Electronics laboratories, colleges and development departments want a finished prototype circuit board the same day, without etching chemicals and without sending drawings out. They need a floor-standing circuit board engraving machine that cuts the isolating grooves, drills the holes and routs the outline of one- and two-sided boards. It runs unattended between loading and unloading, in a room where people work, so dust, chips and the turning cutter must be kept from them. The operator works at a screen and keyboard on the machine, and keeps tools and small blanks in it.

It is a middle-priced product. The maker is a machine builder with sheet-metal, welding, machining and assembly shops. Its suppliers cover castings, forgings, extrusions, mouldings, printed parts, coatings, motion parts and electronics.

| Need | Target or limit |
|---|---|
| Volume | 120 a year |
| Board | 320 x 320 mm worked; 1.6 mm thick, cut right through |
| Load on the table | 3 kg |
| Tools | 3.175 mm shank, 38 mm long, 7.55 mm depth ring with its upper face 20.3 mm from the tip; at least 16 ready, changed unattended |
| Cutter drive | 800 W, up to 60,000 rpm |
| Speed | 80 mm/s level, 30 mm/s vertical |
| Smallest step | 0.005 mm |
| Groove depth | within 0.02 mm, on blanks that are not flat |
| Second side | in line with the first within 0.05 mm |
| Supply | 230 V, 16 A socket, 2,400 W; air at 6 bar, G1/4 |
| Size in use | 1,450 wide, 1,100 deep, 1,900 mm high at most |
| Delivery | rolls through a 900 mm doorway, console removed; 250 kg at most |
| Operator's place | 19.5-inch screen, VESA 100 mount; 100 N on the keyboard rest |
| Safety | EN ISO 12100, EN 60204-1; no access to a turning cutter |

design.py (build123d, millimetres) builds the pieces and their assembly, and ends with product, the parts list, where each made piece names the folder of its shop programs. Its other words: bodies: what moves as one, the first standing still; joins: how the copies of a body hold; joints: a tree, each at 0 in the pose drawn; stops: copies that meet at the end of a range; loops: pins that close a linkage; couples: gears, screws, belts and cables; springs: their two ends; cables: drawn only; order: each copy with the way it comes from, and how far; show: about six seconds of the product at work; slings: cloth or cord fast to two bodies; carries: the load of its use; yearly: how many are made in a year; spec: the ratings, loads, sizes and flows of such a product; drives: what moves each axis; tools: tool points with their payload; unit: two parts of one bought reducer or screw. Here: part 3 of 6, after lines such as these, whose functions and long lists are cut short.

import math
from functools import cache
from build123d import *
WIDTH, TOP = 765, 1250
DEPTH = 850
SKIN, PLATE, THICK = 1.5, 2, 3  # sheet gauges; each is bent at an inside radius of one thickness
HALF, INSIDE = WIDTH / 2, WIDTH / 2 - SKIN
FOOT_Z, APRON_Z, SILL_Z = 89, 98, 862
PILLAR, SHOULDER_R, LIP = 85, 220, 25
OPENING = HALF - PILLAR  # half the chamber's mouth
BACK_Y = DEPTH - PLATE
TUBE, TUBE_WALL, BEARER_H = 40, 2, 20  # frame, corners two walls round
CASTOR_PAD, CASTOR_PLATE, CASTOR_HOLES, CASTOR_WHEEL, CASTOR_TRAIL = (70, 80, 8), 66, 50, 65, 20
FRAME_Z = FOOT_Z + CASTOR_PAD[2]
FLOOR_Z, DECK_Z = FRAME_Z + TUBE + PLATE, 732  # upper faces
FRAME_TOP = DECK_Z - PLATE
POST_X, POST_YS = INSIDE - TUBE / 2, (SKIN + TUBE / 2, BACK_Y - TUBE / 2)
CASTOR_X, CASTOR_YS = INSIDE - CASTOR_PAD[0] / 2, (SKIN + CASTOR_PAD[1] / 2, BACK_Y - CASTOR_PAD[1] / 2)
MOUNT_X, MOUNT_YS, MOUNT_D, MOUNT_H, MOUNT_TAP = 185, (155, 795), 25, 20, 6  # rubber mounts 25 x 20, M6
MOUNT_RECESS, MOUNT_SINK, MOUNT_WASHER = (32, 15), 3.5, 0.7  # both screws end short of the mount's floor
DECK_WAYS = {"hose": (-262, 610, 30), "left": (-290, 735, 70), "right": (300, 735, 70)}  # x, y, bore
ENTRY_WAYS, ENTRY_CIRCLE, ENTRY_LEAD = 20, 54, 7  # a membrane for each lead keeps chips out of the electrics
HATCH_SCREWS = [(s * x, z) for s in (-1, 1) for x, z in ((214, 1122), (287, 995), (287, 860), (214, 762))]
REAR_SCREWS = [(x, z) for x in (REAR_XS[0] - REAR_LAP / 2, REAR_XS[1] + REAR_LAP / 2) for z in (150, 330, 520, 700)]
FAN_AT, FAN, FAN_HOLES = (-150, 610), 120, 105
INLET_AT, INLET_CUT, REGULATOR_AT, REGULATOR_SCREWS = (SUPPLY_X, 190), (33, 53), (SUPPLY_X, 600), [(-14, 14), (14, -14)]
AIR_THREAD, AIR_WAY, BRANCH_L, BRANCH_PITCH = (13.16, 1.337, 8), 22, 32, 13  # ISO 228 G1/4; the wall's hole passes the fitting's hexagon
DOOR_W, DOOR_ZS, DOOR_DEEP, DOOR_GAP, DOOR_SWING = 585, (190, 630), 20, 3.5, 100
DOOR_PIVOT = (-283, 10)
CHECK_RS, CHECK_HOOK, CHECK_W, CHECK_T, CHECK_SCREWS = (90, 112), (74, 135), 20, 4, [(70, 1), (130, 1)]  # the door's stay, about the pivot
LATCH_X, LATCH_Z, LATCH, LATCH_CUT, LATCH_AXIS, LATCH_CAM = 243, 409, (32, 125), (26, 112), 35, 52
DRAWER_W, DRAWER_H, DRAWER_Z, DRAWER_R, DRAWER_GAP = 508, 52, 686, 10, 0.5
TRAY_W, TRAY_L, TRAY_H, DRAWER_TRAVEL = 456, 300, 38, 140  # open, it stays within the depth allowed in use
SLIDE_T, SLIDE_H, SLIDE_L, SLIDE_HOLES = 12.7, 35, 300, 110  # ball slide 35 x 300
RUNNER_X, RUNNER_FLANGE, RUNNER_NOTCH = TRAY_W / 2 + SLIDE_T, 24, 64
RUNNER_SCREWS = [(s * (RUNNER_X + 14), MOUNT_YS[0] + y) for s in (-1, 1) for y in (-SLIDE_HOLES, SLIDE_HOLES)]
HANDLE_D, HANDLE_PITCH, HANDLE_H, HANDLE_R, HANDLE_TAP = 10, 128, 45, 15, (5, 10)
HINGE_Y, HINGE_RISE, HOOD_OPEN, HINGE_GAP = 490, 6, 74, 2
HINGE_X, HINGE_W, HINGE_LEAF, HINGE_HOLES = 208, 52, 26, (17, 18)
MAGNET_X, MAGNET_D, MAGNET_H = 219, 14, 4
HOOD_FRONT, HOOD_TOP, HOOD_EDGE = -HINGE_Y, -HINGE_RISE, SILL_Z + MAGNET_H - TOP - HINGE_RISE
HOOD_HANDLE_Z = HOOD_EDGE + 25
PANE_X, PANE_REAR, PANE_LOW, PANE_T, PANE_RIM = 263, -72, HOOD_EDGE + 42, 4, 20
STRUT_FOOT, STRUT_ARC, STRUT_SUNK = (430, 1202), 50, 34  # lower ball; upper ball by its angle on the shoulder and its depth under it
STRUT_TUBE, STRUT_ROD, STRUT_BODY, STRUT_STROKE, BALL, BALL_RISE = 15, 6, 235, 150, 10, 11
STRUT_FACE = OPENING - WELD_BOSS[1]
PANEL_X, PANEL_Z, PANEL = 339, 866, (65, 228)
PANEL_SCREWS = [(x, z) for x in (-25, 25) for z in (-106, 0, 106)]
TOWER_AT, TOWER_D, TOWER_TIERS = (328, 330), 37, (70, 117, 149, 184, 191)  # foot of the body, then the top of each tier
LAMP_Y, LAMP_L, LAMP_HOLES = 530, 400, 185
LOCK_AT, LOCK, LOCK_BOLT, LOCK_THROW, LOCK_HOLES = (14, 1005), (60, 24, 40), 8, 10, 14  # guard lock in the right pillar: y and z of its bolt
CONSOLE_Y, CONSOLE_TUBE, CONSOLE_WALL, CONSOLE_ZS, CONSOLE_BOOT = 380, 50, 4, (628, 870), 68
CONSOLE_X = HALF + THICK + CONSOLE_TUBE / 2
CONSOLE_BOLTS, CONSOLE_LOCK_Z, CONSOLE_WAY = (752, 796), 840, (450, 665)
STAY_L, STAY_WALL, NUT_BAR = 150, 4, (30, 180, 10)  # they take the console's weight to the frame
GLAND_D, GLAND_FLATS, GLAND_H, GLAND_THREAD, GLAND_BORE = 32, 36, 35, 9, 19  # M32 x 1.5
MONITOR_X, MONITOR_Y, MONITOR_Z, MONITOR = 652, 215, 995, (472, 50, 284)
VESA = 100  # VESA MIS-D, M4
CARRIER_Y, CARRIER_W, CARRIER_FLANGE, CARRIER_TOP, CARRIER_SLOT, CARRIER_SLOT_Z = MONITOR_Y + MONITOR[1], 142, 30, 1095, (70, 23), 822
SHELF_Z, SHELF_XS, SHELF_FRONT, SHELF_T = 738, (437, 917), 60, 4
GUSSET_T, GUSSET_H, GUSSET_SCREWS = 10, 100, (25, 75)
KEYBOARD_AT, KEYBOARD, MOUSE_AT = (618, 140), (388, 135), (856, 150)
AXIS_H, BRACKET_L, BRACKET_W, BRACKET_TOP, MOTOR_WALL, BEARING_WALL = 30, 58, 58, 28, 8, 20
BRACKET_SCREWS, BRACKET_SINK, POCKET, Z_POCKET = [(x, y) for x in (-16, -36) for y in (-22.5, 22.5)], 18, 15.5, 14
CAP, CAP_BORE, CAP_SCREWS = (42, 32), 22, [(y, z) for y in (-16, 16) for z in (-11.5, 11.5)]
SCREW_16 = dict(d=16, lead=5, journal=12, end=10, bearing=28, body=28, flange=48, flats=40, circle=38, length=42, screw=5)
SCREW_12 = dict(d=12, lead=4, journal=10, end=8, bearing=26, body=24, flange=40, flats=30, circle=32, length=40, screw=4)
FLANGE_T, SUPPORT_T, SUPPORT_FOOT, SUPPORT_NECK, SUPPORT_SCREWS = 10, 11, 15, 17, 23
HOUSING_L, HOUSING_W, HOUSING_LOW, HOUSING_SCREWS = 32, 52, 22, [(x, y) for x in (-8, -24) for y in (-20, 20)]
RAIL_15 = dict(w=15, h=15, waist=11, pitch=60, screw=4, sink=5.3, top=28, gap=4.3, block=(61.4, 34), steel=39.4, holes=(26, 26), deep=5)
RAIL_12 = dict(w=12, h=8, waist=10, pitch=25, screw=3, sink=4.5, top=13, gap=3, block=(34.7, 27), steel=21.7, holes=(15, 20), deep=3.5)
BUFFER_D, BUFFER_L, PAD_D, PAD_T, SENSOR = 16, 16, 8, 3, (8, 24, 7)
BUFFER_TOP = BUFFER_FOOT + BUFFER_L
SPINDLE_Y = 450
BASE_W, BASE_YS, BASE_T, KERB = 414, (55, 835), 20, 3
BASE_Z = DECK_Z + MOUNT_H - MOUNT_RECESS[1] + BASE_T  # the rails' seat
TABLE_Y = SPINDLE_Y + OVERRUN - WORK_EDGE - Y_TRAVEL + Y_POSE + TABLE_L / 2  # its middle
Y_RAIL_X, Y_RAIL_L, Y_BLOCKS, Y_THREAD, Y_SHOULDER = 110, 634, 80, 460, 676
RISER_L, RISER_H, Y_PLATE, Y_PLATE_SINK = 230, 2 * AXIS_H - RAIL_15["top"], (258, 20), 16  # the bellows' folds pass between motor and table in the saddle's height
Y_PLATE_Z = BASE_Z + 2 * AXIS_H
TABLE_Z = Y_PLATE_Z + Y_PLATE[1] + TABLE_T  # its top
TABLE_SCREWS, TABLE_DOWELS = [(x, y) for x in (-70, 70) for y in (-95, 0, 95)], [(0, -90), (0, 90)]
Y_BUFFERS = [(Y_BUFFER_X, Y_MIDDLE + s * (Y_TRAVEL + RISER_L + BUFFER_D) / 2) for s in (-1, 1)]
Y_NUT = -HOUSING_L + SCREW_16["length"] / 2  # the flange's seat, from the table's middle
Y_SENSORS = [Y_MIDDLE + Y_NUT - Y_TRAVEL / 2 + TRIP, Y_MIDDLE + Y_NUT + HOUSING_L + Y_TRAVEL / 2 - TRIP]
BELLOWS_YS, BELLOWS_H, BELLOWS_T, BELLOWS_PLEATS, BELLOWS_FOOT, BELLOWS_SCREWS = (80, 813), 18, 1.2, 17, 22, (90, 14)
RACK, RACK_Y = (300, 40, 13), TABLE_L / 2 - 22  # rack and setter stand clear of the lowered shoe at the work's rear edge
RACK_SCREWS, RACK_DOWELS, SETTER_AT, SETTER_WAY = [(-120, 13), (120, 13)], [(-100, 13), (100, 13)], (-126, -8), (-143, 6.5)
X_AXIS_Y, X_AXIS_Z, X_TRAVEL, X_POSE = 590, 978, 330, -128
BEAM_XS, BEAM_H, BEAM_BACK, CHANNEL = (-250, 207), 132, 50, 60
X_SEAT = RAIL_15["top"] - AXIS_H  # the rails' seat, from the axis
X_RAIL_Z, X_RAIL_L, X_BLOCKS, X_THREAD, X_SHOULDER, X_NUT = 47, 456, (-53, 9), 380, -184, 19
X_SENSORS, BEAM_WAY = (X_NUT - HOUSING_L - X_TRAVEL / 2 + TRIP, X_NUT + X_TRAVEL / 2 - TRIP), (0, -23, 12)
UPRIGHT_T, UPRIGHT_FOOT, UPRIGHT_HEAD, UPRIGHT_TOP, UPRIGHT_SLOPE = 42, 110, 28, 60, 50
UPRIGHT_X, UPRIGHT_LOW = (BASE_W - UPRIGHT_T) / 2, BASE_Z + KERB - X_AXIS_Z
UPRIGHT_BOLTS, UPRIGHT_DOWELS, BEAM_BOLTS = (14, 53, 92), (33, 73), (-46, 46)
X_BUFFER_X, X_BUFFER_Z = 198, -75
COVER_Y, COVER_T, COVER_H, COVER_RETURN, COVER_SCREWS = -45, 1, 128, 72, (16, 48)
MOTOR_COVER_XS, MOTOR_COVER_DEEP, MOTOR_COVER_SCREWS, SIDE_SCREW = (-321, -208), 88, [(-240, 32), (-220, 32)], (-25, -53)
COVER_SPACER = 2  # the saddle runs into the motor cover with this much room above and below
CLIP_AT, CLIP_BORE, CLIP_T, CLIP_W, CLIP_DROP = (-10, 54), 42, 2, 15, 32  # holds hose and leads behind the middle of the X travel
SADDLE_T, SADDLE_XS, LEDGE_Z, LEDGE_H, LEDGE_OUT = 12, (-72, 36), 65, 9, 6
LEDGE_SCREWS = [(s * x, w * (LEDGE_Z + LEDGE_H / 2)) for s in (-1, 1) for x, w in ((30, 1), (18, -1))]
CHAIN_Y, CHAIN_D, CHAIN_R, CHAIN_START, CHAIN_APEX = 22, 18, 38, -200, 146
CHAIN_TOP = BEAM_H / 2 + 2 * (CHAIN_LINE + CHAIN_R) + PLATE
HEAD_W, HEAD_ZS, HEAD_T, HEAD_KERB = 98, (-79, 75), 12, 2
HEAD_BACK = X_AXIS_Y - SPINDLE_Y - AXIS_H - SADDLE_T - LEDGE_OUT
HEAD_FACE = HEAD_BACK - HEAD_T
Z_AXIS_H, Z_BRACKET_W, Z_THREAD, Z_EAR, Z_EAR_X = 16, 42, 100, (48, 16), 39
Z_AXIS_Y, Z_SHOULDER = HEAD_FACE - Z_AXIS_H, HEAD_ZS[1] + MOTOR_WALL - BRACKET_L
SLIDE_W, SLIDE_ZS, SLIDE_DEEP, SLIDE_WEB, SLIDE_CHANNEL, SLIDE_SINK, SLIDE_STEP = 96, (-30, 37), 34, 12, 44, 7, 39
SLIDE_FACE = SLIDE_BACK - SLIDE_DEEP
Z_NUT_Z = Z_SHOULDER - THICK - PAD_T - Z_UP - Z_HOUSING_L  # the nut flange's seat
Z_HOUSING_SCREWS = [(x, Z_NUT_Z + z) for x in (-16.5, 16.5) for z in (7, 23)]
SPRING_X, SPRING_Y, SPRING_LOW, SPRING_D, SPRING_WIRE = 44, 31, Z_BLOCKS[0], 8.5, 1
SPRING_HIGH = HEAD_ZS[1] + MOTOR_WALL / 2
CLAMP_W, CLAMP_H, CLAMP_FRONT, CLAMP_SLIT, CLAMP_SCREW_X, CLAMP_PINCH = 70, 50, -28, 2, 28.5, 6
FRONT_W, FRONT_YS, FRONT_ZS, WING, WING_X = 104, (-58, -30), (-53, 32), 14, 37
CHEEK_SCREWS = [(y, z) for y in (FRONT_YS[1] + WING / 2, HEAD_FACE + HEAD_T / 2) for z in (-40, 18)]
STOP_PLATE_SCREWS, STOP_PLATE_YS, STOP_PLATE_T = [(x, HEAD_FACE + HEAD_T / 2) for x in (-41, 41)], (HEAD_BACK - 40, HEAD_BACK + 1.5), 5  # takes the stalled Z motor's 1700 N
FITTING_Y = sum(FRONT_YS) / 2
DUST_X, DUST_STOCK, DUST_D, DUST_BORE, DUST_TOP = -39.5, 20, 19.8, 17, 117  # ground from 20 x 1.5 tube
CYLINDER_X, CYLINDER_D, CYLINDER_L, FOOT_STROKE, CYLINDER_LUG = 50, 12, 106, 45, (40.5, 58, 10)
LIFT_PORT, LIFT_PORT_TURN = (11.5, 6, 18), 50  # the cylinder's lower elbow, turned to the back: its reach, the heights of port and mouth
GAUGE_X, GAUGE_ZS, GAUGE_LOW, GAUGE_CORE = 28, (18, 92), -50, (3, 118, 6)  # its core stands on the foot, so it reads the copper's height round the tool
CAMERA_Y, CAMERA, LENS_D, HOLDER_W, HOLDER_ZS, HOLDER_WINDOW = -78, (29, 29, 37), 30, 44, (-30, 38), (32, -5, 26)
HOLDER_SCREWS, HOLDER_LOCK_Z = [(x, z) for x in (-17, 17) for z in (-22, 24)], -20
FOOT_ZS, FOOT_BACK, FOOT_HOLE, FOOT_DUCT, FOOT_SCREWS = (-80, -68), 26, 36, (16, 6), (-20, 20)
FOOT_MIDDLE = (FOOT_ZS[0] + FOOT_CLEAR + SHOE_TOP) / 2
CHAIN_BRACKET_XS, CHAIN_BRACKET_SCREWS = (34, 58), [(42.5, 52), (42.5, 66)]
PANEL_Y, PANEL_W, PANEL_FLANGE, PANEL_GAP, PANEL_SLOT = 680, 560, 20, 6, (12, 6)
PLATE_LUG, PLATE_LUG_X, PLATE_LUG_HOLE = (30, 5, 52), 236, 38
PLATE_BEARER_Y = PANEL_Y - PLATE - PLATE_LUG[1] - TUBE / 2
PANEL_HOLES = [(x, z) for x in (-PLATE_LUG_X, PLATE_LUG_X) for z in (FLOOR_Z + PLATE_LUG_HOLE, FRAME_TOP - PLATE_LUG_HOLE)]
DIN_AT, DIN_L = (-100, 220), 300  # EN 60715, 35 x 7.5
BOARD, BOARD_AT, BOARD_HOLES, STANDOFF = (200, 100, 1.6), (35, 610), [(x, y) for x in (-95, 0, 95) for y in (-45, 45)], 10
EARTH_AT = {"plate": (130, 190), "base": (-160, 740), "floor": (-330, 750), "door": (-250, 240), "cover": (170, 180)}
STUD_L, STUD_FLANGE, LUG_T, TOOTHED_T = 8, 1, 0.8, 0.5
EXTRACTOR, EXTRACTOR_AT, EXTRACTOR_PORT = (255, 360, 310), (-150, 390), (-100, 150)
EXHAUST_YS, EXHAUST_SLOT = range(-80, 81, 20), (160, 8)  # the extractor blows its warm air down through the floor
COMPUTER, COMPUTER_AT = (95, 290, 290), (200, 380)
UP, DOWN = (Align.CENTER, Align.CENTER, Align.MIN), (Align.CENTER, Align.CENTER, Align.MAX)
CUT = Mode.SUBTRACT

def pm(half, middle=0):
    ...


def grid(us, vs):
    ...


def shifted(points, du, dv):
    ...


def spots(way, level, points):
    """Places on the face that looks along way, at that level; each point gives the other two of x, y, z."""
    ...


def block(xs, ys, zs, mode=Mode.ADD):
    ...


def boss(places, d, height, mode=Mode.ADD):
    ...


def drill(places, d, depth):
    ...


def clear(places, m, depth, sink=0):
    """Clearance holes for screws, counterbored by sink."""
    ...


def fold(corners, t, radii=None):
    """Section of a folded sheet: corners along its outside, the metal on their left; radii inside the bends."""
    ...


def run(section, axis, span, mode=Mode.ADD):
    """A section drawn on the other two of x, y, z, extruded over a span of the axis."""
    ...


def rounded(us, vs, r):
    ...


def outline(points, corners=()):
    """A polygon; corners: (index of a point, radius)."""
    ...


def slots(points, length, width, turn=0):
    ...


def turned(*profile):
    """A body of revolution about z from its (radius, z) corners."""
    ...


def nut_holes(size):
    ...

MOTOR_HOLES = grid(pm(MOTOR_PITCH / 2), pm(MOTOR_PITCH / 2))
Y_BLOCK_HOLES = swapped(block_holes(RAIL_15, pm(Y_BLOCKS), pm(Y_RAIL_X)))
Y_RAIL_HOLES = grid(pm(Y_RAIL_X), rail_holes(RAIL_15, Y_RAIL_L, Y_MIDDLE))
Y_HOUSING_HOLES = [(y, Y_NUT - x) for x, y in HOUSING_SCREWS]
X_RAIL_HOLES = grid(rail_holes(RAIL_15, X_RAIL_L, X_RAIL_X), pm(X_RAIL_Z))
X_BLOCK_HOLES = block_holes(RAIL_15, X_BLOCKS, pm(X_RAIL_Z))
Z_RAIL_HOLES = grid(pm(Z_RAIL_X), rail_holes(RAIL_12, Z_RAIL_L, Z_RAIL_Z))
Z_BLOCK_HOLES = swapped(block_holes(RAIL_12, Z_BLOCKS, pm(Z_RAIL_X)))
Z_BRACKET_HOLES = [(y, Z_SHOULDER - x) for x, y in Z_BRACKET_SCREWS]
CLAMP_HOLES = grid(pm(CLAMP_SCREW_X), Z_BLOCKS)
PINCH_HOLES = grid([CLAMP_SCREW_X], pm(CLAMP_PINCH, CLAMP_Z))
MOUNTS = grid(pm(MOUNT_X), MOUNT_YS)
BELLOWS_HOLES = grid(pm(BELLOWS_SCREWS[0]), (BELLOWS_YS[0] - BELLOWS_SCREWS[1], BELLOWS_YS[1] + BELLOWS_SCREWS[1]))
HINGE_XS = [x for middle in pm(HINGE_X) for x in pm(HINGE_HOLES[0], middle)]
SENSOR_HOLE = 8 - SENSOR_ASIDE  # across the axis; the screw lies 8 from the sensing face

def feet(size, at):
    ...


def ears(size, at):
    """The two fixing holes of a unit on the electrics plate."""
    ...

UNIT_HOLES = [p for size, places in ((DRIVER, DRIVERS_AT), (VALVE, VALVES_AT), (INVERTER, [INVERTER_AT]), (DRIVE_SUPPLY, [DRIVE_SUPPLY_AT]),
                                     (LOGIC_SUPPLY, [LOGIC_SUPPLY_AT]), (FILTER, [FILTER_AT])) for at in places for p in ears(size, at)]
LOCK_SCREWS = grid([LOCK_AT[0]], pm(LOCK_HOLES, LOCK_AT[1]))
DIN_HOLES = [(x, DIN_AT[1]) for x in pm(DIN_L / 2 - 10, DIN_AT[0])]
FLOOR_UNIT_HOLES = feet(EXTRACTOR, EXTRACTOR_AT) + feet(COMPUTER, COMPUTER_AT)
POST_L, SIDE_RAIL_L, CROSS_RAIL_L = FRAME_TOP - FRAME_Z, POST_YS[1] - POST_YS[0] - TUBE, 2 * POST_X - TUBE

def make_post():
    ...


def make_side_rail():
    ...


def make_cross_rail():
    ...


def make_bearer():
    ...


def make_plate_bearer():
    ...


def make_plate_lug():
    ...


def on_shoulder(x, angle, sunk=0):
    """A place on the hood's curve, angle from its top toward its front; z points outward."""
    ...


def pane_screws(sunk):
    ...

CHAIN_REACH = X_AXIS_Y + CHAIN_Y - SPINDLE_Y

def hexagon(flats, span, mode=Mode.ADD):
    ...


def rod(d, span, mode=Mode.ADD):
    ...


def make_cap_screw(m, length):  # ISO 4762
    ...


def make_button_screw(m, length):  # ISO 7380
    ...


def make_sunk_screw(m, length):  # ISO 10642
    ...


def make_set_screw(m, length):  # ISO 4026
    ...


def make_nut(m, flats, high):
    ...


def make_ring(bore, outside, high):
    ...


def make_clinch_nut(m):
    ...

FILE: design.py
def make_height_sensor():
    low, top = (z - GAUGE_ZS[0] for z in (GAUGE_LOW, GAUGE_ZS[1]))
    with BuildPart() as sensor:
        rod(10.5, (low, 0))
        rod(12, (0, top))
        rod(GAUGE_CORE[0] + 1.2, (low, top - 30), CUT)  # the core runs free of the coils
    return sensor.part


def make_sensor_core():
    d, length, thread = GAUGE_CORE
    with BuildPart() as core:
        rod(d, (-thread, length))
        hexagon(5.5, (0, 2.4))
    return core.part


def make_hose_clip():
    r = CLIP_BORE / 2 + CLIP_T
    with BuildPart() as clip:
        boss(spots("+x", -CLIP_W / 2, [(r, -CLIP_DROP)]), 2 * r, CLIP_W)
        block(pm(CLIP_W / 2), (0, CLIP_T), (-CLIP_DROP, CLIP_W / 2))
        boss(spots("+x", -CLIP_W / 2, [(r, -CLIP_DROP)]), CLIP_BORE - 0.2, CLIP_W, CUT)
        clear(spots("+y", CLIP_T, [(0, 0)]), 5, CLIP_T)
    return clip.part


def make_sensor_plug():
    with BuildPart() as plug:
        turned((0, 0), (7, 0), (7, 12), (5, 12), (5, 21), (4, 29), (0, 29))
    return plug.part


def make_hose_cuff():
    with BuildPart() as cuff:
        turned((DUST_D / 2, -16), (12, -16), (12, -13), (13, -13), (13, -5), (12, -5), (12, 6), (DUST_BORE / 2, 6), (DUST_BORE / 2, 0), (DUST_D / 2, 0))
    return cuff.part

def make_balance_spring():
    span, r = SPRING_HIGH - SPRING_LOW, (SPRING_D - SPRING_WIRE) / 2
    eye = r - SPRING_WIRE / 2 - 1.5  # each eye hangs on an M3 pin
    with BuildPart() as spring:
        add(make_ring(SPRING_D - 2 * SPRING_WIRE, SPRING_D, span - 2 * eye - 2).moved(Pos(0, 0, eye + 1)))
        block(pm(SPRING_D), pm(SPRING_D), (0, eye + r - 1), CUT)
        block(pm(SPRING_D), pm(SPRING_D), (span - eye - r + 1, span), CUT)
        for z in (eye, span - eye):
            boss(spots("+y", -SPRING_WIRE / 2, [(0, z)]), SPRING_D, SPRING_WIRE)
            block(pm(SPRING_D / 2 - 0.1), pm(SPRING_WIRE / 2), sorted((z, z + (4 if z == eye else -4))))
            boss(spots("+y", -SPRING_WIRE / 2, [(0, z)]), SPRING_D - 2 * SPRING_WIRE, SPRING_WIRE, CUT)
    return spring.part


def make_chain_end():
    with BuildPart() as end:
        block(pm(12), pm(15), (0, CHAIN_D + 1))
        block(pm(12), pm(12), (2.5, CHAIN_D + 1), CUT)
        clear(spots("-z", 0, grid(pm(6), [0])), 4, 2.5)
    return end.part


# ================================================================ bought: cabinet fittings
def make_castor_fork():
    axle = CASTOR_WHEEL / 2 - FOOT_Z
    with BuildPart() as fork:
        run(rounded(pm(CASTOR_PLATE / 2), pm(CASTOR_PLATE / 2), 6), "z", (-3, 0))
        turned((0, -3), (25, -3), (25, -9), (22, -11), (22, -14), (25, -16), (25, -21), (0, -21))
        for xs in ((-18, -15), (15, 18)):
            run(outline([(-17, -20), (17, -20), (CASTOR_TRAIL + 14, axle + 6), (CASTOR_TRAIL + 9, axle - 12), (CASTOR_TRAIL - 10, axle - 12)], [(2, 8), (3, 8), (4, 8)]), "x", xs)
        boss(spots("+x", -19.5, [(CASTOR_TRAIL, axle)]), 10, 39)
        run(outline([(18, axle - 8), (24, axle - 8), (30, axle + 8), (30, axle + 22), (18, axle + 22)]), "y", (-8, CASTOR_TRAIL - 2))  # side brake
        clear(spots("+z", 0, grid(pm(CASTOR_HOLES / 2), pm(CASTOR_HOLES / 2))), 6, 3)
    return fork.part


def make_castor_wheel():
    with BuildPart() as wheel:
        rod(CASTOR_WHEEL, pm(14))
        fillet(wheel.edges().filter_by(GeomType.CIRCLE), 6)
        rod(10.1, pm(14), CUT)
    return wheel.part


KNUCKLE, HINGE_PIN = 11, 5


def hinge_leaf(side):
    with BuildPart() as leaf:
        run(rounded(pm(HINGE_W / 2), sorted((side * (KNUCKLE / 2 + 1), side * HINGE_LEAF)), 3), "z", (-HINGE_RISE, -1))
        for xs in ([pm(12.9)] if side < 0 else [(-HINGE_W / 2 + 3, -13), (13, HINGE_W / 2 - 3)]):
            boss(spots("+x", xs[0], [(0, 0)]), KNUCKLE, xs[1] - xs[0])
            block(xs, sorted((side * 2.5, side * 10)), (-HINGE_RISE, -1))
        boss(spots("+x", -14, [(0, 0)]), HINGE_PIN + 0.1 * (side < 0), 28, CUT if side < 0 else Mode.ADD)
        clear(spots("+z", -1, grid(pm(HINGE_HOLES[0]), [side * HINGE_HOLES[1]])), 5, HINGE_RISE)
    return leaf.part


def make_hinge_fixed_leaf():
    return hinge_leaf(1)


def make_hinge_hood_leaf():
    return hinge_leaf(-1)


def make_pot_magnet():
    with BuildPart() as magnet:
        rod(MAGNET_D, (0, MAGNET_H))
        clear(spots("+z", MAGNET_H, [(0, 0)]), 3, MAGNET_H, 2)
    return magnet.part


def make_ball_stud():
    with BuildPart() as stud:
        Sphere(BALL / 2)
        rod(5.4, (-BALL_RISE, 0))
        hexagon(9, (-BALL_RISE, 3.5 - BALL_RISE))
        rod(6, (-BALL_RISE - 7, -BALL_RISE))
    return stud.part


def ball_socket(way):
    rod(16, (-3, 7))
    boss(spots(way, 6 if way == "+x" else -6, [(0, 0)]), 10, 14)
    Sphere(BALL / 2 + 0.05, mode=CUT)


STRUT_SHUT = on_shoulder(0, STRUT_ARC, STRUT_SUNK).position  # the upper ball, on the hood
HOOD = Location((0, HINGE_Y, TOP + HINGE_RISE), (-HOOD_OPEN, 0, 0))
STRUT_HIGH, STRUT_LOW = (HOOD * Pos(STRUT_SHUT)).position, Vector(0, *STRUT_FOOT)
STRUT_L = (STRUT_HIGH - STRUT_LOW).length


def make_strut_tube():
    with BuildPart() as tube:
        ball_socket("+x")
        boss(spots("+x", 20, [(0, 0)]), STRUT_TUBE, STRUT_BODY)
        drill(spots("+x", 20 + STRUT_BODY, [(0, 0)]), STRUT_ROD + 0.1, 20)
        drill(spots("+x", STRUT_BODY, [(0, 0)]), 12.1, STRUT_STROKE + 8)
    return tube.part


def make_strut_rod():
    reach = STRUT_L - STRUT_BODY
    with BuildPart() as piston:
        ball_socket("-x")
        boss(spots("-x", -20, [(0, 0)]), STRUT_ROD, reach - 20)
        boss(spots("-x", -reach, [(0, 0)]), 12, 8)
    return piston.part


def make_latch():
    (w, h), (cut_w, cut_h) = LATCH, LATCH_CUT
    with BuildPart() as latch:
        run(rounded(pm(w / 2), pm(h / 2), 3), "y", (-4, 0))
        block(pm(cut_w / 2 - 0.2), (0, 18), pm(cut_h / 2 - 0.2))
        run(rounded(pm(10), (-h / 2 + 8, h / 2 - 8), 2), "y", (-4, -2), CUT)  # seam round the swing handle
        run(rounded(pm(9.3), (-h / 2 + 37, h / 2 - 8.7), 2), "y", (-4, -2))
        drill(spots("+y", 18, [(0, LATCH_AXIS)]), 10.1, 16)
        drill(spots("+y", 18, grid([0], (-45, 0))), 4, 8)
        block((5.5, 9), (18, 21), pm(1.5, LATCH_AXIS - 3))  # the cam's two stops
        block(pm(1.5, -3), (18, 21), (LATCH_AXIS + 5.5, LATCH_AXIS + 9))
    return latch.part


def make_latch_button():
    with BuildPart() as button:
        run(rounded(pm(8), pm(13), 2), "y", (-4.5, -2))
        block(pm(0.8), (-4.5, -3), (-9, -1), CUT)
    return button.part


def make_latch_strap():
    w = LATCH_CUT[0] / 2 + 2
    with BuildPart() as strap:
        run(fold([(w, SKIN), (w, 19.5), (-w, 19.5), (-w, SKIN)], SKIN, [0.3, 0.3]), "z", (-53, 8))
        clear(spots("+y", 19.5, grid([0], (-45, 0))), 4, SKIN)
    return strap.part


def make_latch_cam():
    with BuildPart() as cam:
        boss(spots("+y", 2.1, [(0, 0)]), 10, DOOR_DEEP + THICK - 2.1)
        block((0, 9), (18.2, DOOR_DEEP + THICK), pm(1.5))
        run(rounded((-9, LATCH_CAM), pm(9), 8), "y", (DOOR_DEEP + THICK, DOOR_DEEP + 2 * THICK))
    return cam.part


SLIDE_CAGE = SLIDE_L - DRAWER_TRAVEL - 10


def make_slide_channel():
    """Across x from the runner's face; the drawer opens toward -y."""
    with BuildPart() as channel:
        block((0, 10), pm(SLIDE_L / 2), pm(SLIDE_H / 2))
        block((4.2, 8.6), pm(SLIDE_L / 2 - 5), pm(14), CUT)
        block((4.2, 10), (-SLIDE_L / 2, SLIDE_L / 2 - 5), pm(10.5), CUT)
        drill(spots("-x", 0, grid(pm(SLIDE_HOLES), [0])), 4, 4.2)
    return channel.part


def make_slide_bar():
    with BuildPart() as bar:
        block((4.3, SLIDE_T), (-SLIDE_L / 2, SLIDE_L / 2 - 5), pm(10.4))
        block((4.3, 8.5), (SLIDE_L / 2 - 5 - SLIDE_CAGE, SLIDE_L / 2 - 5), pm(13.9))
        drill(spots("+x", SLIDE_T, grid(pm(SLIDE_HOLES), [0])), 4, 6)
    return bar.part


def make_stop_guard():
    with BuildPart() as guard:
        turned((11.2, 0), (30, 0), (37, 30), (34.5, 30), (28, 2), (11.2, 2))
        block(pm(40), pm(29), (0, 30), Mode.INTERSECT)
    return guard.part


def make_stop_button():
    with BuildPart() as button:
        turned((0, -16), (11, -16), (11, 0), (14.5, 0), (14.5, 11), (10, 11), (10, 18), (18, 20), (18, 28), (12, 33), (0, 34))
    return button.part


def make_contact_block():
    with BuildPart() as contacts:
        run(rounded(pm(15), pm(20), 3), "z", (0, 44))
        rod(22, (0, 14), CUT)
    return contacts.part


@cache
def make_push_button(d):
    r = d / 2
    with BuildPart() as button:
        turned((0, -26), (r - 1.5, -26), (r - 1.5, -15), (r, -15), (r, 0), (r + 1.2, 0), (r + 1.2, 1.2), (r + 0.4, 2), (r - 1, 2), (r - 1, 1), (r - 3.5, 1), (r - 3.5, 2.3), (0, 2.3))
    return button.part


def make_dark_button():
    with BuildPart() as button:
        turned((0, -26), (6.5, -26), (6.5, -15), (8, -15), (8, 0), (9.2, 0), (9.2, 4), (7.5, 5), (7.5, 14), (6, 15), (0, 15))
    return button.part


def make_tower():
    r, (foot, body, *_) = TOWER_D / 2, TOWER_TIERS
    with BuildPart() as tower:
        turned((4, -12), (8, -12), (8, 0), (26, 0), (26, 5), (20, 9), (11, 11), (11, 22), (8, 25), (8, 58), (11, 60), (11, foot - 3), (r, foot), (r, body), (0, body), (0, 5), (4, 5))
        boss(spots("+y", -10, [(0, 41)]), 31, 20)  # folding joint
        boss(spots("-y", -10, [(0, 41)]), 16, 2)
    return tower.part


def make_lamp():
    with BuildPart() as lamp:
        run(rounded(pm(12), (-16, 0), 4), "x", pm(LAMP_L / 2))
        drill(spots("+z", 0, grid(pm(LAMP_HOLES), [0])), 4, 8)
    return lamp.part


@cache
def make_grommet(hole, sheet):
    r = hole / 2
    with BuildPart() as grommet:
        turned((r - 2.5, -sheet - 2), (r + 1, -sheet - 2), (r + 1, -sheet), (r, -sheet), (r, 0), (r + 3, 0), (r + 3, 2), (r - 2.5, 2))
    return grommet.part


def make_cable_entry():
    hole = DECK_WAYS["left"][2]
    with BuildPart() as entry:
        add(make_grommet(hole, PLATE))
        rod(hole - 4, (0, 2))
        with PolarLocations(ENTRY_CIRCLE / 2, ENTRY_WAYS):
            Cylinder(ENTRY_LEAD / 2, 2, align=UP, mode=CUT)
    return entry.part


def make_hood_lock():
    """Along x from the face that it is screwed to; its bolt shoots toward -x."""
    length, deep, high = LOCK
    with BuildPart() as lock:
        run(rounded(pm(deep / 2), pm(high / 2), 3), "x", (0, length))
        drill(spots("-x", 0, [(0, 0)]), LOCK_BOLT + 0.1, 20)
        boss(spots("+x", 20, [(0, 0)]), LOCK_BOLT + 4.1, LOCK_THROW + 5, CUT)
        drill(spots("-x", 0, grid([0], pm(LOCK_HOLES))), 4, 8)
    return lock.part


def make_lock_bolt():
    with BuildPart() as bolt:
        boss(spots("+x", -PLATE, [(0, 0)]), LOCK_BOLT, PLATE + 20 + LOCK_THROW)
        chamfer(bolt.edges().filter_by(GeomType.CIRCLE).sort_by(Axis.X)[0], 1)
        boss(spots("+x", 20 + LOCK_THROW, [(0, 0)]), LOCK_BOLT + 4, 5)
    return bolt.part


def make_gland():
    with BuildPart() as gland:
        hexagon(GLAND_FLATS, (0, 8.4))
        hexagon(GLAND_FLATS, (9.4, 22.4))
        turned((0, -GLAND_THREAD), (GLAND_D / 2, -GLAND_THREAD), (GLAND_D / 2, 22), (17.3, 22), (17.3, GLAND_H - 10), (12, GLAND_H), (0, GLAND_H))
        rod(GLAND_BORE, (-GLAND_THREAD, GLAND_H), CUT)
    return gland.part


# ================================================================ bought: console
def make_post_boot():
    with BuildPart() as boot:
        run(rounded(pm(CONSOLE_TUBE / 2 + THICK), pm(CONSOLE_TUBE / 2 + THICK), 2 * CONSOLE_WALL + THICK), "z", (-4, CONSOLE_BOOT))
        fillet(boot.faces().sort_by(Axis.Z)[0].edges(), 6)
        run(rounded(pm(CONSOLE_TUBE / 2 - 0.2), pm(CONSOLE_TUBE / 2 - 0.2), 2 * CONSOLE_WALL), "z", (0, CONSOLE_BOOT), CUT)
    return boot.part


SCREEN = ((-MONITOR[0] / 2 + 12, MONITOR[0] / 2 - 12), (-MONITOR[2] / 2 + 19, MONITOR[2] / 2 - 12))
SCREEN_ROOM = 1.5


def make_monitor():
    w, deep, h = MONITOR
    with BuildPart() as monitor:
        run(rounded(pm(w / 2), pm(h / 2), 4), "y", (0, 18))
        with BuildSketch(Plane.XZ.offset(-18)):
            RectangleRounded(w - 30, h - 30, 20)
        with BuildSketch(Plane.XZ.offset(-deep)):
            RectangleRounded(w - 170, h - 100, 20)
        loft()
        block(pm(SCREEN[0][1] + SCREEN_ROOM), (0, 3), (SCREEN[1][0] - SCREEN_ROOM, SCREEN[1][1] + SCREEN_ROOM), CUT)
        drill(spots("+y", deep, grid(pm(VESA / 2), pm(VESA / 2))), 4, 10)
    return monitor.part


def make_screen():
    with BuildPart() as screen:
        block(SCREEN[0], (2, 3), SCREEN[1])
    return screen.part


def make_keyboard():
    (w, deep), tilt, pitch = KEYBOARD, 4, 18.5
    with BuildPart() as keyboard:
        run(outline([(-deep / 2, 0), (deep / 2, 0), (deep / 2, 10 + deep * math.tan(math.radians(tilt))), (-deep / 2, 10)]), "x", pm(w / 2))
        fillet(keyboard.edges().filter_by(Axis.Z), 6)
        with BuildSketch(Plane.XY.rotated((tilt, 0, 0)).offset(9 + deep / 2 * math.sin(math.radians(tilt)))):
            with Locations((-48, 0)):
                with GridLocations(pitch, pitch + 1, 15, 6):
                    Rectangle(pitch - 3, pitch - 3)
            with Locations((144, 0)):
                with GridLocations(pitch, pitch + 1, 5, 6):
                    Rectangle(pitch - 3, pitch - 3)
        extrude(amount=5)
    return keyboard.part


def make_mouse():
    with BuildPart() as mouse:
        for z, size in ((0, 0.92), (9, 1), (20, 0.88), (29, 0.58), (33, 0.2)):
            with BuildSketch(Plane.XY.offset(z)):
                Ellipse(30 * size, 55 * size)
        loft()
        boss(spots("+x", -3, [(27, 23)]), 20, 6)
    return mouse.part


# ================================================================ bought: electrics (x across, y out from the plate, z up)
@cache
def make_plate_unit(size, fins=0):
    w, deep, h = size
    with BuildPart() as unit:
        block(pm(w / 2), (0, deep), pm(h / 2))
        block(pm(min(w / 2, 20)), (0, PLATE), pm(h / 2 + 12))
        for k in range(fins):
            block(pm(1.5, (k + 0.5) * w / fins - w / 2), (4, 18), pm(h / 2), CUT)
        block(pm(w / 2 - 3), (deep - 14, deep), (-h / 2, 16 - h / 2), CUT)  # step for the terminals
        with Locations((0, deep - 9, 11 - h / 2)):
            with GridLocations(5, 1, int((w - 8) // 5) if w < 60 else 9, 1):
                Box(4.2, 10, 10)
        clear(spots("+y", PLATE, ears(size, (0, 0))), 4, PLATE)
    return unit.part


def make_din_rail():
    half = [(0, 12.5), (0, 13.5), (6.5, 13.5), (6.5, 17.5), (7.5, 17.5), (7.5, 12.5), (1, 12.5)]
    with BuildPart() as rail:
        run(outline(half[1:] + [(y, -z) for y, z in half[:0:-1]]), "x", pm(DIN_L / 2))
        clear(spots("+y", 1, grid(pm(DIN_L / 2 - 10), [0])), 4, 1)
    return rail.part


def make_din_unit(width):
    half = [(7.5, 17.5), (6.5, 17.5), (6.5, 17), (5, 17.5), (5, 41), (50, 41), (50, 22.5), (72, 22.5)]
    with BuildPart() as unit:
        run(outline(half + [(y, -z) for y, z in half[::-1]]), "x", pm(width / 2))
        poles = max(int(width // 12), 2)
        drill(spots("+y", 50, grid([(k + 0.5) * width / poles - width / 2 for k in range(poles)], pm(32))), 6, 5)
    return unit.part


def make_fan():
    with BuildPart() as fan:
        run(rounded(pm(FAN / 2), pm(FAN / 2), 6), "y", (-25, 0))
        drill(spots("+y", 0, [(0, 0)]), FAN - 5, 25)
        drill(spots("+y", 0, grid(pm(FAN_HOLES / 2), pm(FAN_HOLES / 2))), 4, 12)
        boss(spots("-y", 0, [(0, 0)]), 42, 23)
        for span in ((pm(FAN / 2 - 1), pm(3)), (pm(3), pm(FAN / 2 - 1))):
            block(span[0], (-3, 0), span[1])
        with Locations(*[Rot(0, k * 360 / 7, 0) * Pos(37, -14, 0) * Rot(30, 0, 0) for k in range(7)]):
            Box(36, 1.5, 24)
    return fan.part


def make_inlet():
    w, h = INLET_CUT
    with BuildPart() as inlet:
        run(rounded(pm(w / 2 + 1.75), pm(h / 2 + 2), 2), "y", (0, 3))
        run(rounded(pm(w / 2 - 0.1), pm(h / 2 - 0.1), 1), "y", (-24, 0))
        run(outline([(w / 2 + 0.4, -PLATE), (-w / 2 - 0.4, -PLATE), (-w / 2 + 0.1, -9), (w / 2 - 0.1, -9)]), "z", pm(5))  # snap wings
        block(pm(14.5), (-17, 3), pm(10.5, -13), CUT)
        block(pm(13), (3, 6), pm(9, 13))  # switch
    return inlet.part


def make_regulator():
    with BuildPart() as regulator:
        block(pm(20), (0, 40), pm(20))
        boss(spots("-z", -20, [(0, 21)]), 34, 70)
        boss(spots("+z", 20, [(0, 21)]), 28, 35)
        boss(spots("+y", 40, [(0, 0)]), 36, 14)
        drill(spots("-y", 0, [(0, 0)]), AIR_THREAD[0], AIR_THREAD[2] + 3)
        drill(spots("-y", 0, REGULATOR_SCREWS), 4, 10)
    return regulator.part


def make_air_branch():
    with BuildPart() as branch:
        rod(AIR_THREAD[0], (-AIR_THREAD[2], 0))
        hexagon(17, (0, 6))
        rod(BRANCH_PITCH, (6, 14))
        run(slots([(0, 0)], 2 * BRANCH_PITCH, BRANCH_PITCH), "z", (14, BRANCH_L))
        drill(spots("+z", BRANCH_L, grid(pm(BRANCH_PITCH / 2), [0])), 6, 12)
    return branch.part


def make_extractor():
    w, deep, h = EXTRACTOR
    with BuildPart() as extractor:
        run(rounded(pm(w / 2), pm(deep / 2), 15), "z", (0, h))
        run(slots(grid([0], EXHAUST_YS), *EXHAUST_SLOT), "z", (0, 3), CUT)  # its outlet, inside a foam seal
        run(rounded(pm(w / 2 - 25), (170, h - 20), 6), "y", (-deep / 2 - 3, -deep / 2))  # filter drawer
        boss(spots("+z", h, [EXTRACTOR_PORT]), 25, 25)
        drill(spots("-z", 0, feet(EXTRACTOR, (0, 0))), 5, 12)
    return extractor.part


def make_computer():
    w, deep, h = COMPUTER
    with BuildPart() as computer:
        run(rounded(pm(w / 2), (0, h), 4), "y", pm(deep / 2))
        run(slots(grid([0], range(30, 131, 10)), 70, 4), "y", (-deep / 2, 2 - deep / 2), CUT)
        drill(spots("-y", -deep / 2, [(0, h - 30)]), 12, 1)
        drill(spots("-z", 0, feet(COMPUTER, (0, 0))), 5, 12)
    return computer.part


# ================================================================ places
FRONT, BACK, OVER, HALF_TURN = Rot(90, 0, 0), Rot(-90, 0, 0), Rot(180, 0, 0), Rot(0, 0, 180)
BASE = Pos(0, 0, BASE_Z)
TABLE = Pos(0, TABLE_Y, TABLE_Z)
RACK_AT = TABLE * Pos(0, RACK_Y, 0)
BRIDGE = Pos(0, X_AXIS_Y, X_AXIS_Z)
SADDLE = BRIDGE * Pos(X_POSE, 0, 0)
HEAD = Pos(X_POSE, SPINDLE_Y, X_AXIS_Z)
DOOR = Pos(0, 0, sum(DOOR_ZS) / 2)
LATCH_AT = Pos(LATCH_X, 0, LATCH_Z)
DRAWER = Pos(0, -DRAWER_GAP, DRAWER_Z)
RUNNERS = [Pos(-RUNNER_X, MOUNT_YS[0], DRAWER_Z) * HALF_TURN, Pos(RUNNER_X, MOUNT_YS[0], DRAWER_Z)]
SLIDES = [Pos(-RUNNER_X, MOUNT_YS[0], DRAWER_Z), Pos(RUNNER_X, MOUNT_YS[0], DRAWER_Z) * Rot(0, 180, 0)]
CONSOLE = Pos(CONSOLE_X, CONSOLE_Y, CONSOLE_ZS[0])
CARRIER = Pos(MONITOR_X, CARRIER_Y, SHELF_Z)
BOARD_PLACE = Pos(BOARD_AT[0], PANEL_Y + STANDOFF, BOARD_AT[1]) * BACK
CASTORS = [Pos(x, y, FOOT_Z) for x, y in grid(pm(CASTOR_X), CASTOR_YS)]
HINGES = [Pos(x, 0, 0) for x in pm(HINGE_X)]
LENS = HEAD * Pos(0, CAMERA_Y, HOLDER_ZS[1])
CYLINDER = HEAD * Pos(CYLINDER_X, FITTING_Y, FRONT_ZS[0] + CYLINDER_LUG[2]) * Rot(0, 0, LIFT_PORT_TURN)
TOWER = Pos(*TOWER_AT, TOP)
CHAIN_ENDS = [BRIDGE * Pos(CHAIN_START + 12, CHAIN_Y, BEAM_H / 2), HEAD * Pos(sum(CHAIN_BRACKET_XS) / 2, CHAIN_REACH, CHAIN_TOP - PLATE) * OVER]
BUFFER_SEATS = [*spots("+z", BASE_Z, Y_BUFFERS), *(BRIDGE * at for at in spots("-y", X_SEAT, grid(pm(X_BUFFER_X), [X_BUFFER_Z])))]
FLAT_SENSORS = [*(BASE * Pos(SENSOR_HOLE, y, 0) * Rot(0, 0, -90) for y in Y_SENSORS), *(BRIDGE * Pos(x, AXIS_H, -SENSOR_HOLE) * FRONT * HALF_TURN for x in X_SENSORS)]
DRIVES = {"Y": Location(Plane((0, Y_SHOULDER, BASE_Z + AXIS_H), x_dir=(0, -1, 0), z_dir=(0, 0, 1))),
          "X": BRIDGE * Location(Plane((X_SHOULDER, 0, 0), x_dir=(1, 0, 0), z_dir=(0, -1, 0))),
          "Z": HEAD * Location(Plane((0, Z_AXIS_Y, Z_SHOULDER), x_dir=(0, 0, -1), z_dir=(0, -1, 0)))}
NUT_AT = {"Y": Y_SHOULDER - TABLE_Y - Y_NUT, "X": X_POSE + X_NUT - X_SHOULDER, "Z": Z_SHOULDER - Z_NUT_Z}
THREAD = {"Y": Y_THREAD, "X": X_THREAD, "Z": Z_THREAD}
CARRIES = {"Y": "table", "X": "carriage", "Z": "slide"}
STANDS_ON = {"Y": "frame", "X": "frame", "Z": "carriage"}


def on(place, places):
    return [place * p for p in places]


def ahead(axis, x):
    """On a drive's axis, facing along its thread."""
    return DRIVES[axis] * Pos(x, 0, 0) * Rot(0, 90, 0)


def astern(axis, x):
    return DRIVES[axis] * Pos(x, 0, 0) * Rot(0, -90, 0)


def strut_end(side, ball):
    return Location(Plane((side * (STRUT_FACE - BALL_RISE), ball.Y, ball.Z), x_dir=STRUT_LOW - STRUT_HIGH, z_dir=(-side, 0, 0)))


def on_plate(points):
    return [Pos(x, PANEL_Y, z) for x, z in points]


def on_panel(points, y):
    return [Pos(PANEL_X + x, y, PANEL_Z + z) * FRONT for x, z in points]


def behind(places, gap):
    """The far side of what a screw passes through."""
    return [p * Pos(0, 0, -gap) * OVER for p in places]


MOTORS = {axis: ahead(axis, -BRACKET_L) * Rot(0, 0, 90 * (axis == "Y")) for axis in DRIVES}
WINDOW_SCREWS = on(HOOD, pane_screws(0))
HOOD_HINGE_SCREWS = on(HOOD, spots("+z", -1, grid(HINGE_XS, [-HINGE_HOLES[1]])))
ROOF_HINGE_SCREWS = spots("+z", TOP + HINGE_RISE - 1, grid(HINGE_XS, [HINGE_Y + HINGE_HOLES[1]]))
DOOR_PINS = [Pos(*DOOR_PIVOT, DOOR_ZS[0] + SKIN), Pos(*DOOR_PIVOT, DOOR_ZS[1] - SKIN) * OVER]
PLATE_LUGS = [Pos(x, PANEL_Y - PLATE, z) * turn for z, turn in ((FLOOR_Z, Location()), (FRAME_TOP, Rot(0, 180, 0))) for x in pm(PLATE_LUG_X)]
HOOD_LOCK = Pos(OPENING + PLATE, *LOCK_AT)
CLIP = BRIDGE * Pos(CLIP_AT[0], BEAM_BACK, CLIP_AT[1])
COVER_SEATS = on(BRIDGE, [p for way, z in zip(("-z", "+z"), pm(BEAM_H / 2)) for p in spots(way, z, MOTOR_COVER_SCREWS)])
COVER_SIDE = on(BRIDGE, spots("-x", MOTOR_COVER_XS[0], [SIDE_SCREW]))
BELLOWS_PLATES = [BASE * Pos(0, BELLOWS_YS[0], 0), BASE * Pos(0, BELLOWS_YS[1], 0) * HALF_TURN]
SADDLE_FACE = -AXIS_H - SADDLE_T
RAIL_SEAT = RAIL_15["h"] - RAIL_15["sink"]
MAGNETS = on(HOOD, spots("-z", HOOD_EDGE, grid(pm(MAGNET_X), [HOOD_FRONT + LIP / 2 + 1])))
MOUNT_SEATS = spots("-z", FRAME_TOP - TUBE_WALL, MOUNTS)
STANDOFFS = spots("+y", PANEL_Y, shifted(BOARD_HOLES, *BOARD_AT))
CHAIN_SCREWS = on(CHAIN_ENDS[1], spots("+z", 2.5, grid(pm(6), [0])))
GUSSET_BOLTS = on(CARRIER, [p for way, x in zip(("-x", "+x"), pm(CARRIER_W / 2 + GUSSET_T)) for p in spots(way, x, grid([CARRIER_FLANGE - 10], GUSSET_SCREWS))])
GLAND = spots("-x", INSIDE, [CONSOLE_WAY])[0]
EARTH_FACES = {"plate": ("+y", PANEL_Y), "base": ("+z", BASE_Z + KERB), "floor": ("+z", FLOOR_Z), "door": ("+y", SKIN), "cover": ("-y", DEPTH)}
STUDDED = ("floor", "door", "cover")  # the other two lugs lie under a screw
EARTH_POINTS = {name: spots(*face, [EARTH_AT[name]])[0] for name, face in EARTH_FACES.items()}
EARTH_LUGS = {name: at * Pos(0, 0, STUD_FLANGE * (name in STUDDED)) for name, at in EARTH_POINTS.items()}
ON_LUG = Pos(0, 0, LUG_T + TOOTHED_T)

FIXINGS = {  # what it holds: size, body, places
    "castors": ("Cap screw M6x10", "frame", [p for at in CASTORS for p in on(at, spots("-z", -3, grid(pm(CASTOR_HOLES / 2), pm(CASTOR_HOLES / 2))))]),
    "mounts": ("Cap screw M6x10", "frame", [at * Pos(0, 0, MOUNT_WASHER) for at in MOUNT_SEATS]),
    "base": ("Cap screw M6x10", "frame", spots("+z", BASE_Z + KERB - MOUNT_SINK, MOUNTS)),
    "Y rails": ("Cap screw M4x20", "frame", spots("+z", BASE_Z + RAIL_SEAT, Y_RAIL_HOLES)),
    "Y blocks": ("Cap screw M4x40", "table", spots("+z", Y_PLATE_Z + Y_PLATE[1] - Y_PLATE_SINK, shifted(Y_BLOCK_HOLES, 0, TABLE_Y))),
    "Y housing": ("Cap screw M5x12", "table", spots("+z", Y_PLATE_Z + Y_PLATE[1] - Y_PLATE_SINK, shifted(Y_HOUSING_HOLES, 0, TABLE_Y))),
    "Y buffers": ("Cap screw M8x50", "frame", [at * Pos(0, 0, BUFFER_TOP) for at in BUFFER_SEATS[:2]]),
    "Y sensors": ("Cap screw M3x10", "frame", [at * Pos(0, 0, SENSOR[2] - 3.5) for at in FLAT_SENSORS[:2]]),
    "bellows plates": ("Button screw M4x12", "frame", spots("+z", BASE_Z + PLATE, BELLOWS_HOLES)),
    "table": ("Cap screw M5x16", "table", on(TABLE, spots("+z", -7, TABLE_SCREWS))),
    "rack": ("Cap screw M5x16", "table", on(RACK_AT, spots("+z", RACK[2] - 6, RACK_SCREWS))),
    "uprights": ("Cap screw M8x30", "frame", spots("-z", BASE_Z - BASE_T + 9, grid(pm(UPRIGHT_X), [X_AXIS_Y + y for y in UPRIGHT_BOLTS]))),
    "beam": ("Cap screw M8x40", "frame", on(BRIDGE, spots("+y", BEAM_BACK + UPRIGHT_HEAD, grid(pm(UPRIGHT_X), BEAM_BOLTS)))),
    "X rails": ("Cap screw M4x20", "frame", on(BRIDGE, spots("-y", X_SEAT - RAIL_SEAT, X_RAIL_HOLES))),
    "X blocks": ("Cap screw M4x12", "carriage", on(SADDLE, spots("-y", SADDLE_FACE + 4.5, X_BLOCK_HOLES))),
    "X housing": ("Cap screw M5x16", "carriage", on(SADDLE, spots("-y", SADDLE_FACE + 5.5, shifted(HOUSING_SCREWS, X_NUT, 0)))),
    "X buffers": ("Cap screw M8x50", "frame", [at * Pos(0, 0, BUFFER_TOP) for at in BUFFER_SEATS[2:]]),
    "X sensors": ("Cap screw M3x10", "frame", [at * Pos(0, 0, SENSOR[2] - 3.5) for at in FLAT_SENSORS[2:]]),
    "beam cover": ("Button screw M4x8", "frame", on(BRIDGE, [p for way, x in (("-x", BEAM_XS[0] - COVER_T), ("+x", BEAM_XS[1] + COVER_T))
                                                            for p in spots(way, x, grid([COVER_SCREWS[0]], pm(COVER_SCREWS[1])))])),
    "motor cover": ("Button screw M4x10", "frame", [at * Pos(0, 0, COVER_SPACER + SKIN) for at in COVER_SEATS]),
    "cover side": ("Button screw M4x8", "frame", COVER_SIDE),

    "cover side nut": ("Nut M4", "frame", behind(COVER_SIDE, SKIN)),
    "hose clip": ("Button screw M5x10", "frame", on(CLIP, spots("+y", CLIP_T, [(0, 0)]))),
    "fixed chain end": ("Button screw M4x8", "frame", on(CHAIN_ENDS[0], spots("+z", 2.5, grid(pm(6), [0])))),
    "moving chain end": ("Button screw M4x10", "carriage", CHAIN_SCREWS),
    "moving chain end nuts": ("Nut M4", "carriage", behind(CHAIN_SCREWS, 2.5 + PLATE)),
    "chain bracket": ("Button screw M3x8", "carriage", on(HEAD, spots("-y", HEAD_FACE - PLATE, CHAIN_BRACKET_SCREWS))),
    "head plate": ("Cap screw M4x16", "carriage", on(HEAD, spots("-y", HEAD_FACE + 4.5, LEDGE_SCREWS))),
    "Z rails": ("Cap screw M3x10", "carriage", on(HEAD, spots("-y", HEAD_FACE - RAIL_12["h"] + RAIL_12["sink"], Z_RAIL_HOLES))),
    "Z bracket": ("Cap screw M4x16", "carriage", on(HEAD, spots("+y", HEAD_BACK - 4.5, Z_BRACKET_HOLES))),
    "Z blocks": ("Cap screw M3x30", "slide", on(HEAD, spots("-y", SLIDE_FACE + SLIDE_SINK, Z_BLOCK_HOLES))),
    "Z housing": ("Cap screw M4x16", "slide", on(HEAD, spots("-y", SLIDE_FACE + 4.5, Z_HOUSING_SCREWS))),
    "stop plate": ("Sunk screw M5x16", "carriage", on(HEAD, spots("-z", HEAD_ZS[0] - STOP_PLATE_T, STOP_PLATE_SCREWS))),
    "spring top": ("Cap screw M3x12", "carriage", on(HEAD, spots("-y", SPRING_Y - 1.5, [(SPRING_X, SPRING_HIGH)]))),
    "spring foot": ("Cap screw M3x16", "slide", on(HEAD, spots("-y", SPRING_Y - 1.5, [(SPRING_X, SPRING_LOW)]))),
    "spring top nut": ("Nut M3", "carriage", on(HEAD, spots("-y", Z_AXIS_Y - BRACKET_TOP, [(SPRING_X, SPRING_HIGH)]))),
    "spring foot nut": ("Nut M3", "slide", on(HEAD, spots("-y", SLIDE_FACE + SLIDE_SINK, [(SPRING_X, SPRING_LOW)]))),
    "clamp": ("Cap screw M5x25", "slide", on(HEAD, spots("-y", CLAMP_FRONT + 45, CLAMP_HOLES))),
    "pinch": ("Cap screw M5x25", "slide", on(HEAD, spots("-y", CLAMP_FRONT + 14, PINCH_HOLES))),
    "cheek backs": ("Button screw M4x8", "carriage", on(HEAD, [p for way, x in zip(("-x", "+x"), pm(FRONT_W / 2)) for p in spots(way, x, CHEEK_SCREWS[2:])])),
    "cheek fronts": ("Button screw M4x12", "carriage", on(HEAD, [p for way, x in zip(("-x", "+x"), pm(FRONT_W / 2)) for p in spots(way, x, CHEEK_SCREWS[:2])])),
    "camera holder": ("Cap screw M4x30", "carriage", on(HEAD, spots("+y", FRONT_YS[1] - 5, HOLDER_SCREWS))),
    "lens": ("Set screw M4x6", "carriage", on(HEAD, spots("+x", LENS_D / 2 + 6, [(CAMERA_Y, HOLDER_LOCK_Z)]))),
    "dust shoe": ("Cap screw M4x35", "foot", on(HEAD, spots("-y", FRONT_YS[0], grid(FOOT_SCREWS, [FOOT_MIDDLE])))),
    "window": ("Black screw M4x12", "hood", WINDOW_SCREWS),
    "window nuts": ("Nut M4", "hood", behind(WINDOW_SCREWS, 2 * SKIN + PANE_T)),
    "hood hinges": ("Black screw M5x12", "hood", HOOD_HINGE_SCREWS),
    "hood hinge nuts": ("Nut M5", "hood", behind(HOOD_HINGE_SCREWS, HINGE_RISE - 1 + SKIN)),
    "roof hinges": ("Black screw M5x12", "frame", ROOF_HINGE_SCREWS),
    "roof hinge nuts": ("Nut M5", "frame", behind(ROOF_HINGE_SCREWS, HINGE_RISE - 1 + SKIN)),
    "hood handle": ("Button screw M5x10", "hood", on(HOOD, spots("+y", HOOD_FRONT + SKIN, grid(pm(HANDLE_PITCH / 2), [HOOD_HANDLE_Z])))),
    "magnets": ("Button screw M3x6", "hood", [at * Pos(0, 0, MAGNET_H - 2) for at in MAGNETS]),
    "door stay": ("Button screw M4x8", "door", on(DOOR_PINS[0], spots("+z", CHECK_T, CHECK_SCREWS))),
    "hood lock": ("Button screw M4x8", "frame", spots("-x", OPENING, LOCK_SCREWS)),
    "latch": ("Button screw M4x8", "door", on(LATCH_AT, spots("+y", 19.5, grid([0], (-45, 0))))),
    "drawer handle": ("Cap screw M5x12", "drawer", on(DRAWER, spots("+y", SKIN, grid(pm(HANDLE_PITCH / 2), [0])))),
    "tray": ("Button screw M4x6", "drawer", [p for way, x in zip(("+x", "-x"), pm(TRAY_W / 2 - SKIN)) for p in spots(way, x, grid(pm(SLIDE_HOLES, MOUNT_YS[0]), [DRAWER_Z]))]),
    "slides": ("Button screw M4x6", "frame", [p for at in RUNNERS for p in on(at, spots("+x", PLATE, grid(pm(SLIDE_HOLES), [0])))]),
    "runners": ("Button screw M4x8", "frame", spots("+z", DECK_Z, RUNNER_SCREWS)),
    "hatch": ("Button screw M4x8", "frame", spots("+y", DEPTH + SKIN, HATCH_SCREWS)),
    "rear cover": ("Button screw M4x8", "frame", spots("+y", DEPTH + SKIN, REAR_SCREWS)),
    "fan": ("Button screw M4x12", "frame", spots("+y", DEPTH + SKIN, shifted(grid(pm(FAN_HOLES / 2), pm(FAN_HOLES / 2)), *FAN_AT))),
    "regulator": ("Button screw M4x8", "frame", spots("-y", BACK_Y, shifted(REGULATOR_SCREWS, *REGULATOR_AT))),
    "button plate": ("Button screw M3x6", "frame", on_panel(PANEL_SCREWS, -SKIN)),
    "lamp": ("Button screw M4x8", "frame", spots("+z", TOP, grid(pm(LAMP_HOLES), [LAMP_Y]))),
    "electrics plate": ("Button screw M5x10", "frame", spots("+y", PANEL_Y, PANEL_HOLES)),
    "units": ("Button screw M4x8", "frame", spots("+y", PANEL_Y + PLATE, UNIT_HOLES)),
    "DIN rail": ("Button screw M4x6", "frame", spots("+y", PANEL_Y + 1, DIN_HOLES)),
    "plate earth": ("Button screw M4x8", "frame", [EARTH_LUGS["plate"] * ON_LUG]),
    "base earth": ("Button screw M4x8", "frame", [EARTH_LUGS["base"] * ON_LUG]),
    "floor earth": ("Nut M4", "frame", [EARTH_LUGS["floor"] * ON_LUG]),
    "door earth": ("Nut M4", "door", [EARTH_LUGS["door"] * ON_LUG]),
    "cover earth": ("Nut M4", "frame", [EARTH_LUGS["cover"] * ON_LUG]),
    "board": ("Button screw M3x6", "frame", on(BOARD_PLACE, spots("+z", BOARD[2], BOARD_HOLES))),
    "floor units": ("Button screw M5x10", "frame", spots("-z", FLOOR_Z - PLATE, FLOOR_UNIT_HOLES)),
    "console post": ("Cap screw M8x25", "frame", spots("-x", INSIDE - STAY_WALL, grid([CONSOLE_Y], CONSOLE_BOLTS))),
    "console lock": ("Cap screw M8x16", "frame", spots("+y", CONSOLE_Y + CONSOLE_TUBE / 2, [(CONSOLE_X, CONSOLE_LOCK_Z)])),
    "monitor": ("Button screw M4x12", "frame", spots("+y", CARRIER_Y + THICK, grid(pm(VESA / 2, MONITOR_X), pm(VESA / 2, MONITOR_Z)))),
    "gussets": ("Black screw M5x20", "frame", GUSSET_BOLTS),
    "gusset nuts": ("Nut M5", "frame", behind(GUSSET_BOLTS, GUSSET_T + THICK)),
    # in sheet too thin to tap
    "in back wall": ("Clinch nut M4", "frame", spots("-y", BACK_Y, HATCH_SCREWS + REAR_SCREWS)),
    "in front skin": ("Clinch nut M3", "frame", behind(on_panel(PANEL_SCREWS, 0), SKIN)),
    "in door": ("Clinch nut M4", "door", on(DOOR_PINS[0], spots("-z", -SKIN, CHECK_SCREWS))),
    "in left runner": ("Clinch nut M4", "frame", spots("-z", FRAME_TOP - PLATE, RUNNER_SCREWS[:2])),
    "in right runner": ("Clinch nut M4", "frame", spots("-z", FRAME_TOP - PLATE, RUNNER_SCREWS[2:])),
    "in plate, units": ("Clinch nut M4", "frame", spots("-y", PANEL_Y - PLATE, UNIT_HOLES + DIN_HOLES + [EARTH_AT["plate"]])),
    "in plate, board": ("Clinch nut M3", "frame", behind(STANDOFFS, PLATE)),
    "in hood": ("Clinch nut M3", "hood", behind(MAGNETS, SKIN)),
}
for axis, drive in DRIVES.items():
    size = SCREW_12 if axis == "Z" else SCREW_16
    FIXINGS[axis + " cap"] = ("Button screw M3x8", STANDS_ON[axis], on(drive, spots("+x", THICK, CAP_SCREWS)))
    FIXINGS[axis + " motor"] = ("Cap screw M5x12", STANDS_ON[axis], on(drive, spots("-x", -BRACKET_L - 5, MOTOR_HOLES)))
    FIXINGS[axis + " nut"] = (f"Cap screw M{size['screw']}x12", CARRIES[axis], on(drive, spots("+x", NUT_AT[axis] + FLANGE_T - 5, nut_holes(size))))
    if axis != "Z":
        FIXINGS[axis + " bracket"] = ("Cap screw M5x50", "frame", on(drive, spots("+z", BRACKET_TOP - BRACKET_SINK, BRACKET_SCREWS)))
        FIXINGS[axis + " support"] = ("Cap screw M5x25", "frame", on(drive, spots("+z", SUPPORT_FOOT - AXIS_H, grid([THREAD[axis] + SUPPORT_T / 2], pm(SUPPORT_SCREWS)))))


def copies(piece, places):
    return [place * piece for place in places]


def fasteners(size):
    """Every copy of one size of screw or nut."""
    kind, _, sizes = size.rpartition(" M")
    numbers = [int(n) for n in sizes.split("x")]
    if kind == "Nut":
        piece = make_nut(numbers[0], *{3: (5.5, 2.4), 4: (7, 3.2), 5: (8, 4.7)}[numbers[0]])
    elif kind == "Clinch nut":
        piece = make_clinch_nut(*numbers)
    else:
        piece = {"Cap screw": make_cap_screw, "Set screw": make_set_screw, "Sunk screw": make_sunk_screw}.get(kind, make_button_screw)(*numbers)
    return copies(piece, [p for name, _, places in FIXINGS.values() if name == size for p in places])


if __name__ == "__main__":
    assembly = Compound(children=[
        *copies(make_post(), [Pos(x, y, FRAME_Z + POST_L / 2) * Rot(0, 90, 0) for x, y in grid(pm(POST_X), POST_YS)]),  # Post
        *copies(make_side_rail(), [Pos(x, sum(POST_YS) / 2, z) * Rot(0, 0, 90) for z in (FRAME_Z + TUBE / 2, FRAME_TOP - TUBE / 2) for x in pm(POST_X)]),  # Side rail
        *copies(make_cross_rail(), [Pos(0, y, FRAME_Z + TUBE / 2) for y in POST_YS]),  # Cross rail
        *copies(make_bearer(), [Pos(0, y, FRAME_TOP - BEARER_H / 2) for y in MOUNT_YS]),  # Bearer
        Pos(0, PLATE_BEARER_Y, FRAME_TOP - BEARER_H / 2) * make_plate_bearer(),  # Plate bearer-1
        *copies(make_plate_lug(), PLATE_LUGS),  # Plate lug
